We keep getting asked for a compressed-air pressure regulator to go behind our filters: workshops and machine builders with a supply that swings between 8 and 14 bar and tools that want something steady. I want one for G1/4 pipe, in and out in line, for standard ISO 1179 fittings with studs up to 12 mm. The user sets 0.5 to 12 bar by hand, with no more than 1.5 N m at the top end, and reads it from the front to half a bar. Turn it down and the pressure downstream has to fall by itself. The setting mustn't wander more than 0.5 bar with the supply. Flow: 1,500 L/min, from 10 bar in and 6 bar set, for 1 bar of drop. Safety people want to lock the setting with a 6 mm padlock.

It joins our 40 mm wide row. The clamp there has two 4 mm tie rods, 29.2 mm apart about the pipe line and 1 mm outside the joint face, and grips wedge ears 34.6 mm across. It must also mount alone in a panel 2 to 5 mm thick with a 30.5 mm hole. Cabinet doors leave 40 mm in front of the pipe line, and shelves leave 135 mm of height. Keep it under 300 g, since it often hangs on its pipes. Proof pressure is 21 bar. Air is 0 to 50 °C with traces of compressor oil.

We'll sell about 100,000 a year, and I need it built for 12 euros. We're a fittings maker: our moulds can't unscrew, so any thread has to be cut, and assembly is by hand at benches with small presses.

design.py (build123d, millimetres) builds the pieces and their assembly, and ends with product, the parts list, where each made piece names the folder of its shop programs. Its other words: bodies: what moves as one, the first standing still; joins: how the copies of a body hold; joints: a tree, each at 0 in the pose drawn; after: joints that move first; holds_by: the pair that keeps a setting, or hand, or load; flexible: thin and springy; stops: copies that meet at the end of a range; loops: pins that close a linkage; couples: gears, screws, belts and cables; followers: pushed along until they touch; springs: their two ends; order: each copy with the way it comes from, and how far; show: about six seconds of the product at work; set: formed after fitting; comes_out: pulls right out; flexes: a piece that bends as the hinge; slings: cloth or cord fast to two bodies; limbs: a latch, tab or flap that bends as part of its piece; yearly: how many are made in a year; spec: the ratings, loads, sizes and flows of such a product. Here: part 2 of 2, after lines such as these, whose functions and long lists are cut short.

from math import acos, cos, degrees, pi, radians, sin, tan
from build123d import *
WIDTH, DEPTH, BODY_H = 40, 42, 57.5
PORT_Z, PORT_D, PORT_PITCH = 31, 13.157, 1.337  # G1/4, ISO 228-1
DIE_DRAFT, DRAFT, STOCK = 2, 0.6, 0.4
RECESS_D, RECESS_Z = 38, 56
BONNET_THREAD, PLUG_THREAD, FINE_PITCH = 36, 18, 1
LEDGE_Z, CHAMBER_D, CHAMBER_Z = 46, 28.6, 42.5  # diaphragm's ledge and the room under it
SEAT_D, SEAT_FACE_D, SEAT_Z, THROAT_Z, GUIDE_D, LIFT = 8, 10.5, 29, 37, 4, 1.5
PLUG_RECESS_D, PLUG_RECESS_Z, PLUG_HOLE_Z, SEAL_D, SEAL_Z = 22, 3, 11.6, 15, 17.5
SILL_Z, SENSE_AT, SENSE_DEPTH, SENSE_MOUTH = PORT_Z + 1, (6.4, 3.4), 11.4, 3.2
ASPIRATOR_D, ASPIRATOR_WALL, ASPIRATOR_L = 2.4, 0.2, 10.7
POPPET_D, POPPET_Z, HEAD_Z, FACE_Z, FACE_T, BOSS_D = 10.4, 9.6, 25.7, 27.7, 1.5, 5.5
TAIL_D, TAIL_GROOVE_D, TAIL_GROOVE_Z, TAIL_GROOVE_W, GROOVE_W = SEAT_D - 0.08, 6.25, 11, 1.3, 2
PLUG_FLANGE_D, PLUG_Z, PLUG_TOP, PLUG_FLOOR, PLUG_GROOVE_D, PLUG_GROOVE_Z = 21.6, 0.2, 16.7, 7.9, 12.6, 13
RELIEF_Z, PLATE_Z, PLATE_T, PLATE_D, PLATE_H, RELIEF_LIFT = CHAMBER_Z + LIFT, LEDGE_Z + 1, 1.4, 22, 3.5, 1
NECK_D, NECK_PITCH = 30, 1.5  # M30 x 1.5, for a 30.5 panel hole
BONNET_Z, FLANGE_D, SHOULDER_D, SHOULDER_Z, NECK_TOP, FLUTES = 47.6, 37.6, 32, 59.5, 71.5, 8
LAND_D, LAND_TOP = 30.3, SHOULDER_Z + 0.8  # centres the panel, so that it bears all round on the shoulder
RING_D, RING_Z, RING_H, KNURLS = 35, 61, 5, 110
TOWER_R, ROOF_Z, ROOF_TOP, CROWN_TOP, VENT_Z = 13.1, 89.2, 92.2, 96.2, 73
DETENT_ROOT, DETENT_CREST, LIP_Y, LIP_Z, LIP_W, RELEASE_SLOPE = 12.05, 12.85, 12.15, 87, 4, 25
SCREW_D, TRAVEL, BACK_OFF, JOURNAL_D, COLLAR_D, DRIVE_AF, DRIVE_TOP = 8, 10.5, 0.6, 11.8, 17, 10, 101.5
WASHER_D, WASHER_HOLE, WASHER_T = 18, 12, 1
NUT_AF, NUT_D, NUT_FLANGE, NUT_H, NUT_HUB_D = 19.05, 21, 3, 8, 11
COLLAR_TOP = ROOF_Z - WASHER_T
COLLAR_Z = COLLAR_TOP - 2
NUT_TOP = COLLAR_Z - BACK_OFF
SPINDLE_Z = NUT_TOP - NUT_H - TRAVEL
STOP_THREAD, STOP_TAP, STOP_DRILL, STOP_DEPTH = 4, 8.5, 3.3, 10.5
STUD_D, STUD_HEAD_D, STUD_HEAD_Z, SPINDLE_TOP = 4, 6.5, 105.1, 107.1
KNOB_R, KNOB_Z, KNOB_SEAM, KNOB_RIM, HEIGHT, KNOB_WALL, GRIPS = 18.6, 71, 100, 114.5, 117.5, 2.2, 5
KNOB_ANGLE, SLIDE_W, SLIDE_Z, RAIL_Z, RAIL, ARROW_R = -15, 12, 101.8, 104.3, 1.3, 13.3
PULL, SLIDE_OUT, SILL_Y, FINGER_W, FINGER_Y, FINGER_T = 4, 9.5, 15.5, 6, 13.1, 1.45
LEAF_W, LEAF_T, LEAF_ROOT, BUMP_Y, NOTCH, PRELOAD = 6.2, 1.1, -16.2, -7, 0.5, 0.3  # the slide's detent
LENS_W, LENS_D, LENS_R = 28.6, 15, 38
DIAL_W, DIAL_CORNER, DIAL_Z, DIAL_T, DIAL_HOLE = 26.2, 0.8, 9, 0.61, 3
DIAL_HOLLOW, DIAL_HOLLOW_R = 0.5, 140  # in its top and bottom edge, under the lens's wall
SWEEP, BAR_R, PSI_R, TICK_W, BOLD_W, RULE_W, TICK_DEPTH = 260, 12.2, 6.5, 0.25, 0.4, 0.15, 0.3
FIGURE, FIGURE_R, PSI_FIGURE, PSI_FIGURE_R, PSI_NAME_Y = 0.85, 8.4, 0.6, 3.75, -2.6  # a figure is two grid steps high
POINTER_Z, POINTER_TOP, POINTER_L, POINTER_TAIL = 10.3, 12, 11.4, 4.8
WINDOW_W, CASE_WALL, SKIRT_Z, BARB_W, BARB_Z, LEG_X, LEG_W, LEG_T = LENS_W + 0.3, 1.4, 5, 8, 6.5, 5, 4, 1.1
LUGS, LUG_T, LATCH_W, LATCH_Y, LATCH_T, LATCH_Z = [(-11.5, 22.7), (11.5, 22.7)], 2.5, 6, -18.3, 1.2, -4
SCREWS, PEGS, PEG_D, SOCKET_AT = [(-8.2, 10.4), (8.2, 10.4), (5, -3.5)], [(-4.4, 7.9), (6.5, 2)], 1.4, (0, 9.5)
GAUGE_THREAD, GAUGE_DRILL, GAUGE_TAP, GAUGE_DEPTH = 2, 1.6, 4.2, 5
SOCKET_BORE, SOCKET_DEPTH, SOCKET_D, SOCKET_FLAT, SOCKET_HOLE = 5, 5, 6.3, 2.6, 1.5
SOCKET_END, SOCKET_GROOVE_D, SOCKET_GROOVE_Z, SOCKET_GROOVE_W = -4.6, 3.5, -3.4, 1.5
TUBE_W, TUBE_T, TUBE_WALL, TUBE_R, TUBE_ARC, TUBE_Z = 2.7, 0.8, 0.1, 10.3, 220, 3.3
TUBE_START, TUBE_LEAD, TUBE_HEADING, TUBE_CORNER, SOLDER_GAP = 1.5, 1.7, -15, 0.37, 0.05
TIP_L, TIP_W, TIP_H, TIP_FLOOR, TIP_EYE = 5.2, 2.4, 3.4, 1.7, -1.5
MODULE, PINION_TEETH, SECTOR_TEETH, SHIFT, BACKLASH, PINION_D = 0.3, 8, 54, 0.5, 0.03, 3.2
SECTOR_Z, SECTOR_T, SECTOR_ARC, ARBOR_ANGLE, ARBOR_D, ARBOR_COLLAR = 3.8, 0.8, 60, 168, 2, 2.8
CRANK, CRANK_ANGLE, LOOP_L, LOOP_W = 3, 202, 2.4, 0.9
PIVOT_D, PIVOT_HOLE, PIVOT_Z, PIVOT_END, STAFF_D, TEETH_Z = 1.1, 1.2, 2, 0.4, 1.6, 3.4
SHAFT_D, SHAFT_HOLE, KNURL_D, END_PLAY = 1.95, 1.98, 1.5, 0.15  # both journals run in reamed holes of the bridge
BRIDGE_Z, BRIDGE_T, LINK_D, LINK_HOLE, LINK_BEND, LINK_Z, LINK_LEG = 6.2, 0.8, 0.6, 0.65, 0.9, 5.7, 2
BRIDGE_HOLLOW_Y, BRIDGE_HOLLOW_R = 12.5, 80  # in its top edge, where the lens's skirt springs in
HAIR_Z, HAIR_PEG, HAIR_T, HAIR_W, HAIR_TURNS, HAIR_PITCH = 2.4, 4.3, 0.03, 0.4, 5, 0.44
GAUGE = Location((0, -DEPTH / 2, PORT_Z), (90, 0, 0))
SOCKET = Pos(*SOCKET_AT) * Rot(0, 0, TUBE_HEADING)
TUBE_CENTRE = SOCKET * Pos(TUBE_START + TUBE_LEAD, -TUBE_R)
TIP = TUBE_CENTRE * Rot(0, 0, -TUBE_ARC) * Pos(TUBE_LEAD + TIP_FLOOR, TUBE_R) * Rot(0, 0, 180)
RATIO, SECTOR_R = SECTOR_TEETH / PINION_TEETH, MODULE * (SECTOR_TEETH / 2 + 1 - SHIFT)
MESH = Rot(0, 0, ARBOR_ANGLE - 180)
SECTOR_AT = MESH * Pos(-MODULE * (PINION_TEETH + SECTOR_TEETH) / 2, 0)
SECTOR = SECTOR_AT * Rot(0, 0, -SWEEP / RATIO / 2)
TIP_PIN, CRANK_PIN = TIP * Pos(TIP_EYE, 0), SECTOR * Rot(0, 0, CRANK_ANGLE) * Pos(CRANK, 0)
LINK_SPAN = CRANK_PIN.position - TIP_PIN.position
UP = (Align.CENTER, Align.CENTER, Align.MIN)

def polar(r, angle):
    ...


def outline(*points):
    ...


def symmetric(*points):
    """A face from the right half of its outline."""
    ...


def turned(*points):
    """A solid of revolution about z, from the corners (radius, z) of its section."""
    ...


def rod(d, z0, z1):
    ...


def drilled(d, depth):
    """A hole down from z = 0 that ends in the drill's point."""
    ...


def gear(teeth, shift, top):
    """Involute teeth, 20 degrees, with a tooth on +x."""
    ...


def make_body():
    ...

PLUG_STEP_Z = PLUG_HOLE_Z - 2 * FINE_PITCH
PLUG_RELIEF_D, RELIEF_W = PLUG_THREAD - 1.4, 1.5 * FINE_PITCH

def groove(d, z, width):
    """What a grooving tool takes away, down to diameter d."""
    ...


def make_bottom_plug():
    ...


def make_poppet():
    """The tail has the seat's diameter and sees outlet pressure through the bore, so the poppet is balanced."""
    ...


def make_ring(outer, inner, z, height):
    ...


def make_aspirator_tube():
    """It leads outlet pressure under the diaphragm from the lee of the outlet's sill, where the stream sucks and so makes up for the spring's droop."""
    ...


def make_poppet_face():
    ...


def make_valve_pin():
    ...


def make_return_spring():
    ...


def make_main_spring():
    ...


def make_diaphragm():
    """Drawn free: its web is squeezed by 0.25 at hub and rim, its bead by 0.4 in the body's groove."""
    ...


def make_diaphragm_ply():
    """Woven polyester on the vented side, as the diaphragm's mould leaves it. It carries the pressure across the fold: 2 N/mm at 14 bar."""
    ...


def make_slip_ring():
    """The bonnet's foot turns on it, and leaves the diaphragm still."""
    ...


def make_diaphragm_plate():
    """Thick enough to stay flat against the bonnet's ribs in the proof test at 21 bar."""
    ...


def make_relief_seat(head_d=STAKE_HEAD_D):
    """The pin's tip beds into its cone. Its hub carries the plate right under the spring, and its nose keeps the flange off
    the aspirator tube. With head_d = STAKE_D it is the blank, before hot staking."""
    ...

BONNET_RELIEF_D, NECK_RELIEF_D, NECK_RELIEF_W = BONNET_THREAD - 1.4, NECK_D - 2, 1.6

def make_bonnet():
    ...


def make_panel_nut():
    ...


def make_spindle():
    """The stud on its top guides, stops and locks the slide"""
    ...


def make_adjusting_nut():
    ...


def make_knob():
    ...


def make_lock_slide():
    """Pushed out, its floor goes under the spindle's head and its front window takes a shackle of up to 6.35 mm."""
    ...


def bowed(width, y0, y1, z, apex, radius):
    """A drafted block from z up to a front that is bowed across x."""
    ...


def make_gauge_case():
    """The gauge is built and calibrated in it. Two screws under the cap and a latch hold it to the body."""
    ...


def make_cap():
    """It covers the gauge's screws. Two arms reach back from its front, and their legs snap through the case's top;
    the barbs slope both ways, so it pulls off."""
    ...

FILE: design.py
def make_lens():
    half, inside = LENS_W / 2, DIAL_W / 2 + 0.15
    with BuildPart() as lens:
        add(bowed(LENS_W, -half, half, SKIRT_Z, LENS_D, LENS_R))
        fillet(lens.edges().filter_by(lambda e: e.center().Z > SKIRT_Z + 1), 0.6)
        # The step inside holds the dial down
        add(bowed(2 * inside - 1.1, 0.55 - inside, inside - 0.55, SKIRT_Z, LENS_D - 1.5, LENS_R), mode=Mode.SUBTRACT)
        with BuildSketch(Plane.XY.offset(SKIRT_Z)):
            Rectangle(2 * inside, 2 * inside)
        extrude(amount=DIAL_Z + DIAL_T - SKIRT_Z, taper=DRAFT, mode=Mode.SUBTRACT)
        barb = outline((half - 0.5, SKIRT_Z), (half, SKIRT_Z), (half + 0.6, BARB_Z - 0.3), (half + 0.6, BARB_Z), (half - 0.5, BARB_Z))
        with PolarLocations(0, 2):
            add(Solid.extrude(Plane.YZ.offset(-BARB_W / 2) * barb, (BARB_W, 0, 0)))
    return lens.part


def dial_angle(bar):
    return 90 + SWEEP / 2 - SWEEP * bar / 16


PSI_ARC = dial_angle(20 / 14.5) + 2, dial_angle(220 / 14.5) - 2


def ticks():
    """(angle, outer radius, length, width): 0 to 16 bar by 0.2, and 20 to 220 psi by 10."""
    return ([(dial_angle(k / 5), BAR_R, *((1.2, TICK_W) if k % 5 else (2, BOLD_W))) for k in range(81)]
            + [(dial_angle(psi / 14.5), PSI_R, 0.6 if psi % 20 else 1, TICK_W) for psi in range(20, 221, 10)])


# Each figure or letter is one line on a grid, 1 wide and 2 high
SIGNS = {
    "0": [(0, 0), (1, 0), (1, 2), (0, 2), (0, 0)],
    "1": [(0.5, 0), (0.5, 2)],
    "2": [(0, 2), (1, 2), (1, 1), (0, 1), (0, 0), (1, 0)],
    "4": [(0, 2), (0, 1), (1, 1), (1, 2), (1, 0)],
    "6": [(1, 2), (0, 2), (0, 0), (1, 0), (1, 1), (0, 1)],
    "8": [(0, 1), (1, 1), (1, 2), (0, 2), (0, 0), (1, 0), (1, 1)],
    "a": [(0, 1), (1, 1), (1, 0), (0, 0), (0, 0.5), (1, 0.5)],
    "b": [(0, 2), (0, 0), (1, 0), (1, 1), (0, 1)],
    "i": [(0.5, 0), (0.5, 1)],
    "p": [(0, -1), (0, 1), (1, 1), (1, 0), (0, 0)],
    "r": [(0, 0), (0, 1), (1, 1)],
    "s": [(1, 1), (0, 1), (0, 0.5), (1, 0.5), (1, 0), (0, 0)],
}


def lettering():
    """(text, place, grid): every 2 bar, 100 and 200 psi, and the units' names."""
    return ([(str(bar), polar(FIGURE_R, dial_angle(bar)), FIGURE) for bar in range(0, 17, 2)]
            + [(str(psi), polar(PSI_FIGURE_R, dial_angle(psi / 14.5)), PSI_FIGURE) for psi in (100, 200)]
            + [("bar", (0, -FIGURE_R), FIGURE), ("psi", (0, PSI_NAME_Y), FIGURE)])


def strokes(text, place, grid):
    """That text in square strokes, a quarter of the grid wide, centred at its place."""
    faces = []
    for k, sign in enumerate(text):
        corner = Pos(*place) * Pos(grid * (1.7 * k - 0.85 * (len(text) - 1) - 0.5), -grid)
        for (x0, y0), (x1, y1) in zip(SIGNS[sign], SIGNS[sign][1:]):
            faces.append(corner * Pos(grid * (x0 + x1) / 2, grid * (y0 + y1) / 2)
                         * Face.make_rect(grid * (abs(x1 - x0) + 0.25), grid * (abs(y1 - y0) + 0.25)))
    return faces


def make_dial():
    """Its corners locate it in the lens. The hollow edges let the lens's skirt spring in while the barbs pass the case's window."""
    with BuildPart() as dial:
        with BuildSketch():
            RectangleRounded(DIAL_W, DIAL_W, DIAL_CORNER)
            Circle(DIAL_HOLE / 2, mode=Mode.SUBTRACT)
            with PolarLocations(DIAL_W / 2 - DIAL_HOLLOW + DIAL_HOLLOW_R, 2, 90):
                Circle(DIAL_HOLLOW_R, mode=Mode.SUBTRACT)
        extrude(amount=DIAL_T)
        with BuildSketch(Plane.XY.offset(DIAL_T)):
            SlotArc(CenterArc((0, 0), PSI_R, PSI_ARC[1], PSI_ARC[0] - PSI_ARC[1], mode=Mode.PRIVATE), RULE_W)
            add([Rot(0, 0, angle) * Pos(r - length / 2, 0) * Face.make_rect(length, w) for angle, r, length, w in ticks()])
            add([face for entry in lettering() for face in strokes(*entry)])
        extrude(amount=-TICK_DEPTH, mode=Mode.SUBTRACT)
    return dial.part


def make_pointer():
    """Pressed onto the pinion's knurl last, at zero."""
    with BuildPart() as pointer:
        with BuildSketch(Plane.XY.offset(POINTER_Z)):
            add(symmetric((1.5, -POINTER_TAIL), (0.55, -1), (0.5, 0), (0.35, POINTER_L)))
        extrude(amount=0.8)
        add(rod(3.4, POINTER_Z, POINTER_TOP))
        add(rod(KNURL_D - 0.04, 0, LENS_D), mode=Mode.SUBTRACT)
    return pointer.part


# The measuring element and the movement

def tube_slot(floor):
    """The soldered seat of the tube's end, open toward +x."""
    section = Face.make_rect(TUBE_T + 2 * SOLDER_GAP, TUBE_W + 2 * SOLDER_GAP)
    section = section.fillet_2d(TUBE_T / 2, section.vertices())
    return Solid.extrude(Plane.YZ.offset(floor) * Pos(0, TUBE_Z) * section, (3, 0, 0))


SOCKET_PROFILE = [(SOCKET_BORE / 2 - 0.3, SOCKET_END), (SOCKET_BORE / 2 - 0.03, SOCKET_END + 0.5), (SOCKET_BORE / 2 - 0.03, CASE_WALL),
                  (SOCKET_D / 2, CASE_WALL), (SOCKET_D / 2, BRIDGE_Z)]
SOCKET_DRILLED, FEED_D = TUBE_Z + 0.6 - SOCKET_END, 0.6


def make_socket():
    with BuildPart() as socket:
        add(turned((0, SOCKET_END), *SOCKET_PROFILE, (0, BRIDGE_Z)))
        split(bisect_by=Plane.YZ.offset(SOCKET_FLAT), keep=Keep.BOTTOM)
        add([groove(SOCKET_GROOVE_D, SOCKET_GROOVE_Z, SOCKET_GROOVE_W), tube_slot(TUBE_START),
             Location((0, 0, SOCKET_END), (180, 0, 0)) * drilled(SOCKET_HOLE, SOCKET_DRILLED),
             Location((0, 0, TUBE_Z), (0, 90, 0)) * rod(FEED_D, 0, SOCKET_D)], mode=Mode.SUBTRACT)
    return socket.part


def make_bourdon_tube():
    """Spring-hard tube. 16 bar opens it by 7.5 degrees, which moves the link 2 mm."""
    with BuildPart() as tube:
        with BuildLine(Plane.XY.offset(TUBE_Z)) as path:
            lead = Line((TUBE_START, 0), (TUBE_START + TUBE_LEAD, 0))
            arc = JernArc(lead @ 1, lead % 1, TUBE_R, -TUBE_ARC)
            Line(arc @ 1, arc @ 1 + (arc % 1) * TUBE_LEAD)
        with BuildSketch(Plane.YZ.offset(TUBE_START)):
            with Locations((0, TUBE_Z)):
                RectangleRounded(TUBE_T, TUBE_W, TUBE_CORNER)
                RectangleRounded(TUBE_T - 2 * TUBE_WALL, TUBE_W - 2 * TUBE_WALL, TUBE_CORNER - TUBE_WALL, mode=Mode.SUBTRACT)
        sweep(path=path.line)
    return tube.part


def make_end_piece():
    with BuildPart() as tip:
        with Locations((0, 0, TUBE_Z)):
            Box(TIP_L, TIP_W, TIP_H)
            with Locations((TIP_EYE, 0)):
                Hole(LINK_HOLE / 2)
        add(tube_slot(TIP_FLOOR), mode=Mode.SUBTRACT)
    return tip.part


def make_link():
    span, foot = LINK_SPAN.length, LINK_Z - LINK_BEND - LINK_LEG
    with BuildPart() as link:
        with BuildLine(Plane.XZ) as path:
            FilletPolyline((0, foot), (0, LINK_Z), (span, LINK_Z), (span, foot), radius=LINK_BEND)
        with BuildSketch(Plane.XY.offset(foot)):
            Circle(LINK_D / 2)
        sweep(path=path.line)
    return link.part


def sector_blank():
    """The outline that is stamped, before the teeth are cut."""
    middle, r = (CRANK + 1) / 2, (CRANK - 1) / 2
    with BuildLine() as loop:
        Line((middle - r, 0), (middle - r, -LOOP_L))
        CenterArc((middle, -LOOP_L), r, 180, 180)
        Line((CRANK, -LOOP_L), (CRANK, 0))
    with BuildSketch() as blank:
        Circle(SECTOR_R)
        Polygon((0, 0), polar(12, -SECTOR_ARC / 2), polar(12, SECTOR_ARC / 2), align=None, mode=Mode.INTERSECT)
        fillet(blank.vertices().filter_by(lambda v: v.X > 1), 0.3)
        Circle(ARBOR_D / 2 + 0.55)
        SlotArc(loop.wire(), LOOP_W, rotation=CRANK_ANGLE)
        with Locations(polar(CRANK, CRANK_ANGLE)):
            Circle(0.75)
    return blank.face()


def make_sector():
    """The crank is the end of a loop. Opening or closing it by 0.35 trims each gauge's span by 12 %."""
    with BuildPart() as sector:
        with BuildSketch():
            add(sector_blank())
            add(gear(SECTOR_TEETH, -SHIFT, SECTOR_R), mode=Mode.INTERSECT)
            Circle(ARBOR_D / 2, mode=Mode.SUBTRACT)
            with Locations(polar(CRANK, CRANK_ANGLE)):
                Circle(LINK_HOLE / 2, mode=Mode.SUBTRACT)
        extrude(amount=SECTOR_T)
    return sector.part


SHOULDER_TOP, ARBOR_TOP = BRIDGE_Z - END_PLAY, BRIDGE_Z + BRIDGE_T + 0.4
PINION_FRONT = [(KNURL_D / 2, POINTER_TOP), (KNURL_D / 2, POINTER_Z), (SHAFT_D / 2 - 0.1, POINTER_Z), (SHAFT_D / 2, POINTER_Z - 0.3),
                (SHAFT_D / 2, SHOULDER_TOP), (PINION_D / 2, SHOULDER_TOP), (PINION_D / 2, TEETH_Z)]
BACK_PIVOT = [(PIVOT_D / 2, PIVOT_END), (PIVOT_D / 2, PIVOT_Z)]
ARBOR_BACK = [*BACK_PIVOT, (ARBOR_D / 2 - 0.15, PIVOT_Z), (ARBOR_D / 2 + 0.015, PIVOT_Z + 0.5), (ARBOR_D / 2 + 0.015, SECTOR_Z + SECTOR_T),
              (ARBOR_COLLAR / 2, SECTOR_Z + SECTOR_T), (ARBOR_COLLAR / 2, SHOULDER_TOP)]
ARBOR_FRONT = [(SHAFT_D / 2 - 0.3, ARBOR_TOP), (SHAFT_D / 2, ARBOR_TOP - 0.3), (SHAFT_D / 2, SHOULDER_TOP)]


def make_sector_arbor():
    with BuildPart() as arbor:
        add(turned((0, PIVOT_END), *ARBOR_BACK, *ARBOR_FRONT[::-1], (0, ARBOR_TOP)))
    return arbor.part


def make_pinion():
    """The knurl under the pointer is drawn plain"""
    with BuildPart() as pinion:
        add([rod(PIVOT_D, PIVOT_END, PIVOT_Z), rod(STAFF_D, PIVOT_Z, TEETH_Z), turned((0, POINTER_TOP), *PINION_FRONT[:-2], (0, SHOULDER_TOP))])
        extrude(Pos(0, 0, TEETH_Z) * gear(PINION_TEETH, SHIFT, PINION_D / 2), SHOULDER_TOP - TEETH_Z)
    return pinion.part


BRIDGE_HOLES = [*[(at, 2.4) for at in SCREWS], *[(at, PEG_D + 0.1) for at in PEGS]]
BEARINGS = [(0, 0), tuple(SECTOR_AT.position)[:2]]


def make_bridge():
    with BuildPart() as bridge:
        with BuildSketch() as plan:
            with Locations((0, 3.3)):
                RectangleRounded(21.2, 19, 2)
            with Locations((0, BRIDGE_HOLLOW_Y + BRIDGE_HOLLOW_R)):
                Circle(BRIDGE_HOLLOW_R, mode=Mode.SUBTRACT)
            with Locations((-10.6, 0.1)):
                RectangleRounded(4, 6.2, 1)  # keeps the link in
            fillet(plan.vertices().filter_by(lambda v: -11 < v.X < -10 and -4 < v.Y < 4), 0.5)
            for at, d in BRIDGE_HOLES:
                with Locations(at):
                    Circle(d / 2, mode=Mode.SUBTRACT)
            with Locations(*BEARINGS):
                Circle(SHAFT_HOLE / 2, mode=Mode.SUBTRACT)
        extrude(amount=BRIDGE_T)
    return bridge.part


# ---------------------------------------------------------------- bought parts

def make_thrust_washer():
    """Steel backed, with its PTFE face on the spindle's collar."""
    return make_ring(WASHER_D, WASHER_HOLE, 0, WASHER_T)


def make_hairspring():
    """A flat spiral from its collet, tight on the pinion, to an eye. It is wound half a turn before the sector is meshed.
    At 0.0013 N mm/rad it takes up the play, and holds the tube back by 1 %."""
    with BuildPart() as spring:
        with BuildSketch(Plane.XY.offset(HAIR_Z)):
            for k in range(2 * HAIR_TURNS):
                SlotArc(CenterArc((0, HAIR_PITCH / 4 * (-1)**k), 1.44 + HAIR_PITCH * k / 2, 180 * k - 90, 180, mode=Mode.PRIVATE), HAIR_T)
            Circle(1.35)
            Circle(STAFF_D / 2 - 0.02, mode=Mode.SUBTRACT)
            with Locations((0, -HAIR_PEG)):
                Circle(0.8)
                Circle(0.5, mode=Mode.SUBTRACT)
        extrude(amount=HAIR_W)
    return spring.part


def make_o_ring(bore, cord):
    with BuildPart() as ring:
        Torus((bore + cord) / 2, cord / 2)
    return ring.part

def make_screw(d, length, head_d, head_h):
    """Pan head, cross recess."""
    with BuildPart() as screw:
        Cylinder(head_d / 2, head_h, align=UP)
        fillet(screw.edges().sort_by(Axis.Z)[-1], head_h / 2)
        add(rod(d, -length, 0))
        with Locations((0, 0, head_h)):
            with PolarLocations(0, 2, angular_range=180):
                Box(d, d / 5, head_h, mode=Mode.SUBTRACT)
    return screw.part

if __name__ == "__main__":
    gauge_screw, bridge_screw, knob_pose = make_screw(GAUGE_THREAD, 6, 4, 1.6), make_screw(2.2, 6.5, 4.2, 1.8), Rot(0, 0, KNOB_ANGLE)
    link_pose = Location(TIP_PIN.position, degrees(acos(LINK_SPAN.X / LINK_SPAN.length)))
    assembly = Compound(children=[
        Location() * make_body(),  # Body-1
        Pos(*SENSE_AT, CHAMBER_Z - ASPIRATOR_L) * make_aspirator_tube(),  # Aspirator tube-1
        Location() * make_bottom_plug(),  # Bottom plug-1
        Pos(0, 0, PLUG_GROOVE_Z + GROOVE_W / 2) * make_o_ring(12.5, 1.5),  # Plug seal-1
        Pos(0, 0, PLUG_TOP) * make_return_spring(),  # Return spring-1
        Location() * make_poppet(),  # Poppet-1
        Location() * make_poppet_face(),  # Poppet face-1
        Pos(0, 0, TAIL_GROOVE_Z + TAIL_GROOVE_W / 2) * make_o_ring(6, 1),  # Balance seal-1
        Location() * make_valve_pin(),  # Valve pin-1
        Location() * make_relief_seat(),  # Relief seat-1
        Location() * make_diaphragm(),  # Diaphragm-1
        Location() * make_diaphragm_ply(),  # Diaphragm ply-1
        Location() * make_slip_ring(),  # Slip ring-1
        Location() * make_diaphragm_plate(),  # Diaphragm plate-1
        Pos(0, 0, PLATE_Z + PLATE_T) * make_main_spring(),  # Main spring-1
        Location() * make_adjusting_nut(),  # Adjusting nut-1
        knob_pose * make_spindle(),  # Spindle-1
        Pos(0, 0, SPINDLE_Z - 0.8) * make_ring(9, 4.3, 0, 0.8),  # Stop washer-1
        Location((0, 0, SPINDLE_Z - 0.8), (180, 0, 0)) * make_screw(STOP_THREAD, 8, 8, 3.1),  # Stop screw-1
        Pos(0, 0, COLLAR_TOP) * make_thrust_washer(),  # Thrust washer-1
        Location() * make_bonnet(),  # Bonnet-1
        Location() * make_panel_nut(),  # Panel nut-1
        knob_pose * make_knob(),  # Knob-1
        knob_pose * make_lock_slide(),  # Lock slide-1
        GAUGE * make_gauge_case(),  # Gauge case-1
        GAUGE * make_cap(),  # Cap-1
        GAUGE * SOCKET * make_socket(),  # Socket-1
        GAUGE * SOCKET * Pos(0, 0, SOCKET_GROOVE_Z + SOCKET_GROOVE_W / 2) * make_o_ring(3.5, 1),  # Socket seal-1
        GAUGE * SOCKET * make_bourdon_tube(),  # Bourdon tube-1
        GAUGE * TIP * make_end_piece(),  # End piece-1
        GAUGE * link_pose * make_link(),  # Link-1
        GAUGE * SECTOR * Pos(0, 0, SECTOR_Z) * make_sector(),  # Sector-1
        GAUGE * SECTOR * make_sector_arbor(),  # Sector arbor-1
        GAUGE * MESH * Rot(0, 0, SWEEP / 2 + 180 / PINION_TEETH) * make_pinion(),  # Pinion-1
        GAUGE * make_hairspring(),  # Hairspring-1
        GAUGE * Pos(0, 0, BRIDGE_Z) * make_bridge(),  # Bridge-1
        *[GAUGE * Pos(*at, BRIDGE_Z + BRIDGE_T) * bridge_screw for at in SCREWS],  # Bridge screw
        *[GAUGE * Pos(*at, LUG_T) * gauge_screw for at in LUGS],  # Gauge screw
        GAUGE * Pos(0, 0, DIAL_Z) * make_dial(),  # Dial-1
        GAUGE * Rot(0, 0, SWEEP / 2) * make_pointer(),  # Pointer-1
        GAUGE * make_lens(),  # Lens-1
    ])


def on_gauge(place, z=SECTOR_Z):
    return list((GAUGE * place * Pos(0, 0, z)).position)


def on_knob(*point):
    return list(Vector(point).rotate(Axis.Z, KNOB_ANGLE))


def made(name, material, finish, **more):
    return {name: {"folder": name.lower().replace(" ", "_"), "material": material, "finish": finish, **more}}


def thread(male, d, pitch, z0, z1):
    return {"male": male, "d": d, "pitch": pitch, "from": [0, 0, z0], "to": [0, 0, z1]}


def put(*copies, way, travel):
    return [{"put": [copy], "from": way, "travel": travel} for copy in copies]


def group(name, first, *steps):
    return {"group": name, "steps": [{"put": [first]}, *[step for some in steps for step in some]]}


ABOVE, BELOW, FRONT, BEHIND = [0, 0, 1], [0, 0, -1], [0, -1, 0], [0, 1, 0]
SLIDE_WAY = on_knob(*FRONT)
TURN = 360 / FINE_PITCH  # degrees of the knob for 1 mm of the nut
SPRING_LOADED = {"pull": PULL, "set": 720}
# The tube bends all along its arc; its tip is taken to turn about the arc's centroid
TUBE_PIVOT = TUBE_CENTRE * Pos(*polar(TUBE_R * sin(radians(TUBE_ARC / 2)) / radians(TUBE_ARC / 2), 90 - TUBE_ARC / 2))
TUBE_OPENS = 7.5
BLACK, GREY, BLUE = "#1c1c1c plastic", "#d6d3d1 plastic", "#0a9be0 plastic"

product = {
    "name": "Compressed-air pressure regulator G1/4 with gauge",
    "yearly": 100000,
    "pieces": {
        **made("Body", "aluminium A380", "aluminium", threads=[
            thread(False, BONNET_THREAD, FINE_PITCH, RECESS_Z, LEDGE_Z + RELIEF_W), thread(False, PLUG_THREAD, FINE_PITCH, PLUG_RECESS_Z, PLUG_HOLE_Z - RELIEF_W)]),
        **made("Aspirator tube", "brass C260", "brass"),
        **made("Bottom plug", "acetal (POM)", BLACK, threads=[thread(True, PLUG_THREAD, FINE_PITCH, PLUG_STEP_Z, PLUG_RECESS_Z + RELIEF_W)]),
        **made("Return spring", "stainless steel 304", "stainless steel"),
        **made("Poppet", "brass C360", "brass"),
        **made("Poppet face", "rubber NBR", "black rubber"),
        **made("Valve pin", "brass C360", "brass"),
        **made("Relief seat", "acetal (POM)", "white plastic", set=True),
        **made("Diaphragm", "rubber NBR", "black rubber"),
        **made("Diaphragm ply", "PET", "white fabric", set=True, flexible=True),
        **made("Slip ring", "steel DC01", "zinc steel"),
        **made("Diaphragm plate", "steel DC01", "zinc steel"),
        **made("Main spring", "spring steel", "blackened steel"),
        **made("Adjusting nut", "brass C360", "brass", threads=[thread(False, SCREW_D, FINE_PITCH, NUT_TOP - NUT_H, NUT_TOP)]),
        **made("Spindle", "cold-heading steel C10C", "zinc steel", threads=[thread(True, SCREW_D, FINE_PITCH, SPINDLE_Z, COLLAR_Z - GROOVE_W)]),
        **made("Bonnet", "PA6-GF30", BLACK, threads=[
            thread(True, BONNET_THREAD, FINE_PITCH, BONNET_Z, RECESS_Z - RELIEF_W), thread(True, NECK_D, NECK_PITCH, NECK_TOP, LAND_TOP + NECK_RELIEF_W)]),
        **made("Panel nut", "PA6-GF30", BLACK, threads=[thread(False, NECK_D, NECK_PITCH, RING_Z, RING_Z + RING_H)]),
        **made("Knob", "acetal (POM)", BLACK),
        **made("Lock slide", "acetal (POM)", BLUE),
        **made("Gauge case", "ABS", GREY),
        **made("Cap", "ABS", GREY),
        **made("Socket", "brass C360", "brass"),
        **made("Bourdon tube", "phosphor bronze", "bronze"),
        **made("End piece", "brass C360", "brass"),
        **made("Link", "brass C260", "brass"),
        **made("Sector", "brass C260", "brass"),
        **made("Sector arbor", "stainless steel 303", "stainless steel"),
        **made("Pinion", "nickel silver", "nickel silver"),
        **made("Bridge", "brass C260", "brass"),
        **made("Dial", "aluminium 5052-H32", "white paint"),
        **made("Pointer", "PA6", BLUE),
        **made("Lens", "PC", "clear"),
        "Plug seal": {"bought": "ORING 12.5x1.5", "material": "rubber NBR"},
        "Balance seal": {"bought": "ORING 6x1", "material": "rubber NBR"},
        "Socket seal": {"bought": "ORING 3.5x1", "material": "rubber NBR"},
        "Thrust washer": {"bought": "plain-bearing thrust washer 12 x 18 x 1, PTFE faced", "material": "PTFE-faced steel", "finish": "steel", "grams": 1},
        "Stop washer": {"bought": "ISO7089 M4"},
        "Stop screw": {"bought": "ISO7045 M4x8"},
        "Gauge screw": {"bought": "ISO7045 M2x6"},  # with a nylon locking patch
        "Bridge screw": {"bought": "TAPPING 2.2x6.5"},
        "Hairspring": {"bought": "instrument hairspring 7 mm, strip 0.03 x 0.4, with collet", "material": "phosphor bronze", "finish": "bronze", "grams": 0.03, "flexible": True},
    },
    "bodies": {
        "frame": ["Body-1"],
        "spindle": ["Spindle-1", "Stop washer-1", "Stop screw-1"],
        "knob": ["Knob-1"],
        "slide": ["Lock slide-1"],
        "nut": ["Adjusting nut-1"],
        "diaphragm": ["Relief seat-1", "Diaphragm plate-1"],
        "poppet": ["Poppet-1", "Poppet face-1", "Balance seal-1", "Valve pin-1"],
        "panel nut": ["Panel nut-1"],
        "tip": ["End piece-1"],
        "link": ["Link-1"],
        "sector": ["Sector-1", "Sector arbor-1"],
        "pointer": ["Pinion-1", "Pointer-1"],
    },
    "joins": [
        ["Aspirator tube-1", "Body-1", "press"],
        ["Poppet face-1", "Poppet-1", "overmould"], ["Valve pin-1", "Poppet-1", "press"], ["Relief seat-1", "Diaphragm plate-1", "stake"],
        ["Diaphragm-1", "Diaphragm ply-1", "overmould"], ["Gauge case-1", "Body-1", "snap"], ["Cap-1", "Gauge case-1", "snap"],
        ["Bourdon tube-1", "Socket-1", "solder"], ["Bourdon tube-1", "End piece-1", "solder"],  # soft solder
        ["Sector-1", "Sector arbor-1", "press"], ["Pointer-1", "Pinion-1", "press"],
        ["Hairspring-1", "Gauge case-1", "glue"], ["Lens-1", "Gauge case-1", "snap"],
        ["Socket-1", "Gauge case-1", "glue"],  # in the floor and its sleeve; the bridge bears the air's thrust
        ["Stop screw-1", "Spindle-1", "glue"],  # thread-locking compound
    ],
    "joints": [
        {"name": "set", "type": "hinge", "on": "frame", "moves": "spindle", "at": [0, 0, ROOF_Z], "axis": BELOW, "range": [-BACK_OFF * TURN, TRAVEL * TURN], "after": {"pull": PULL}},
        # Pulled up by PULL, the knob stops with its lips under the upper groove's flank. A hard pull takes it off, for panel mounting
        {"name": "pull", "type": "slide", "on": "spindle", "moves": "knob", "at": [0, 0, ROOF_TOP], "axis": ABOVE, "range": [0, SPINDLE_TOP - KNOB_Z], "holds_by": ["Knob-1", "Bonnet-1"], "comes_out": True},
        {"name": "lock", "type": "slide", "on": "knob", "moves": "slide", "at": [0, 0, RAIL_Z], "axis": SLIDE_WAY, "range": [0, SLIDE_OUT], "holds_by": ["Lock slide-1", "Knob-1"]},
        {"name": "nut", "type": "slide", "on": "frame", "moves": "nut", "at": [0, 0, NUT_TOP], "axis": BELOW, "range": [-BACK_OFF, TRAVEL]},
        {"name": "diaphragm", "type": "slide", "on": "frame", "moves": "diaphragm", "at": [0, 0, LEDGE_Z], "axis": BELOW, "range": [-RELIEF_LIFT, LIFT],
         "after": SPRING_LOADED, "holds_by": "load"},
        {"name": "valve", "type": "slide", "on": "frame", "moves": "poppet", "at": [0, 0, SEAT_Z], "axis": BELOW, "range": [0, POPPET_Z - PLUG_FLOOR]},
        {"name": "panel nut", "type": "screw", "on": "frame", "moves": "panel nut", "at": [0, 0, RING_Z], "axis": ABOVE, "pitch": NECK_PITCH,
         "range": [360 * (LAND_TOP - RING_Z) / NECK_PITCH, 360 * (KNOB_Z - RING_Z - RING_H) / NECK_PITCH]},
        {"name": "gauge", "type": "hinge", "on": "frame", "moves": "tip", "at": on_gauge(TUBE_PIVOT), "axis": FRONT, "range": [0, TUBE_OPENS], "flexes": "Bourdon tube-1", "holds_by": "load"},
        {"name": "link", "type": "hinge", "on": "tip", "moves": "link", "at": on_gauge(TIP_PIN), "axis": FRONT},
        {"name": "sector", "type": "hinge", "on": "frame", "moves": "sector", "at": on_gauge(SECTOR), "axis": FRONT},
        {"name": "pointer", "type": "hinge", "on": "frame", "moves": "pointer", "at": on_gauge(Location()), "axis": BEHIND},
    ],
    "loops": [{"between": ["link", "sector"], "at": on_gauge(CRANK_PIN), "axis": FRONT}],
    "couples": [
        {"follows": "nut", "drive": "set", "ratio": 1 / TURN, "between": ["Adjusting nut-1", "Spindle-1"], "left": True},
        {"follows": "pointer", "drive": "sector", "ratio": RATIO, "between": ["Pinion-1", "Sector-1"]},
    ],
    "limbs": [
        *[{"name": name, "of": "Knob-1", "box": [[-4, min(11.2 * s, 15.2 * s), LIP_Z - 2], [4, max(11.2 * s, 15.2 * s), SLIDE_Z - 2.5]],
           "at": on_knob(0, 14 * s, SLIDE_Z - 2.5), "axis": on_knob(s, 0, 0), "range": [0, 4]} for name, s in (("front finger", -1), ("rear finger", 1))],
        {"name": "leaf", "of": "Lock slide-1", "box": [[-4, LEAF_ROOT + 0.2, SLIDE_Z - 1.5], [4, BUMP_Y + 1.5, SLIDE_Z + LEAF_T + 0.5]],
         "at": on_knob(0, LEAF_ROOT + 0.2, SLIDE_Z + LEAF_T / 2), "axis": on_knob(1, 0, 0), "range": [0, 5.5]},
    ],
    "followers": [
        {"joint": "valve", "between": ["Valve pin-1", "Relief seat-1"], "toward": -1},
        {"joint": "front finger", "between": ["front finger", "Bonnet-1"], "toward": -1},
        {"joint": "rear finger", "between": ["rear finger", "Bonnet-1"], "toward": -1},
        {"joint": "leaf", "between": ["leaf", "Knob-1"], "toward": -1},
    ],
    "stops": [
        {"joint": "nut", "at": -BACK_OFF, "between": ["Adjusting nut-1", "Spindle-1"]},
        {"joint": "nut", "at": TRAVEL, "between": ["Adjusting nut-1", "Stop washer-1"]},
        {"joint": "pull", "at": 0, "between": ["Knob-1", "Bonnet-1"]},
        {"joint": "lock", "at": 0, "between": ["Lock slide-1", "Knob-1"]},
        {"joint": "lock", "at": SLIDE_OUT, "between": ["Lock slide-1", "Spindle-1"]},
        {"joint": "diaphragm", "at": -RELIEF_LIFT, "between": ["Diaphragm plate-1", "Bonnet-1"]},
        {"joint": "diaphragm", "at": LIFT, "between": ["Relief seat-1", "Body-1"]},
    ],
    "slings": [["Diaphragm-1", "frame", "diaphragm"], ["Diaphragm ply-1", "frame", "diaphragm"]],  # a rubber diaphragm, clamped at rim and hub, whose fold rolls
    "springs": [
        {"copy": "Main spring-1", "from": ["diaphragm", [0, 0, PLATE_Z + PLATE_T]], "to": ["nut", [0, 0, NUT_TOP - NUT_FLANGE]]},
        {"copy": "Return spring-1", "from": ["frame", [0, 0, PLUG_TOP]], "to": ["poppet", [0, 0, HEAD_Z]]},
        {"copy": "Hairspring-1", "from": ["frame", on_gauge(Pos(0, -HAIR_PEG), HAIR_Z)], "to": ["pointer", on_gauge(Pos(0, -STAFF_D / 2), HAIR_Z)]},
    ],
    "order": [  # O-rings, the spindle's thread and the slip ring's top are greased
        {"put": ["Body-1"]},
        *put("Aspirator tube-1", way=ABOVE, travel=30),
        # The rubber face is vulcanised onto the poppet, not slid on
        group("valve", "Poppet-1", put("Poppet face-1", "Valve pin-1", way=ABOVE, travel=10), put("Balance seal-1", way=BELOW, travel=6)),
        group("plug", "Bottom plug-1", put("Plug seal-1", way=ABOVE, travel=6)),
        *put("@valve", "Return spring-1", "@plug", way=BELOW, travel=50),
        group("web", "Diaphragm ply-1", put("Diaphragm-1", way=BELOW, travel=5)),
        group("diaphragm", "Diaphragm plate-1", put("@web", "Relief seat-1", way=BELOW, travel=10)),
        group("screw", "Spindle-1", put("Adjusting nut-1", "Stop washer-1", "Stop screw-1", way=BELOW, travel=25), put("Thrust washer-1", way=ABOVE, travel=20)),
        group("bonnet", "Bonnet-1", put("@screw", way=BELOW, travel=65)),
        group("knob", "Knob-1", put("Lock slide-1", way=SLIDE_WAY, travel=40)),
        *put("@diaphragm", "Slip ring-1", "Main spring-1", "@bonnet", "Panel nut-1", "@knob", way=ABOVE, travel=50),
        {"group": "element", "steps": [{"put": ["Socket-1"]}, *put("Bourdon tube-1", way=[cos(radians(TUBE_HEADING)), 0, sin(radians(TUBE_HEADING))], travel=3),
                                       *put("End piece-1", way=[-cos(radians(TUBE_HEADING - TUBE_ARC + 180)), 0, -sin(radians(TUBE_HEADING - TUBE_ARC + 180))], travel=3)]},
        group("pinion", "Pinion-1", put("Hairspring-1", way=BEHIND, travel=5)),
        group("sector", "Sector arbor-1", put("Sector-1", way=BEHIND, travel=5)),
        # The gauge is leak tested and its span is trimmed before it gets dial, pointer and lens
        group("gauge", "Gauge case-1", put("@element", "@pinion", "@sector", "Link-1", "Bridge-1", way=FRONT, travel=20),
              put(*[f"Bridge screw-{k + 1}" for k in range(len(SCREWS))], way=FRONT, travel=20),
              put("Socket seal-1", way=BEHIND, travel=5), put("Dial-1", "Pointer-1", "Lens-1", way=FRONT, travel=15)),
        *put("@gauge", "Gauge screw-1", "Gauge screw-2", way=FRONT, travel=20),
        *put("Cap-1", way=ABOVE, travel=10),
    ],
    "show": [
        {"move": {"pull": PULL}, "seconds": 0.6},
        {"move": {"set": 720, "diaphragm": LIFT, "gauge": 0.05 * TUBE_OPENS}, "seconds": 1},
        {"move": {"set": 2325, "diaphragm": 0, "gauge": 0.5 * TUBE_OPENS}, "seconds": 3},
        {"move": {"pull": 0}, "seconds": 0.6},
        {"move": {"lock": SLIDE_OUT}, "seconds": 0.8},
    ],
    "spec": {
        "size": [WIDTH, 57, HEIGHT],
        "mates": [["Body-1", "G1/4"], ["Bonnet-1", "M30x1.5"]],
        "work": [{"drive": "set", "by": "hand", "out": "nut", "travel": TRAVEL + BACK_OFF, "newtons": 690}],
        "loads": [{"in": "Body-1", "bar": 14}, {"joint": "set", "newton_metres": 3}],
        "flows": [{"of": "air", "bar": 14, "in": [-17, 0, PORT_Z], "out": [17, 0, PORT_Z], "open": {**SPRING_LOADED, "diaphragm": LIFT}, "shut": {"diaphragm": 0}}],
    },
}
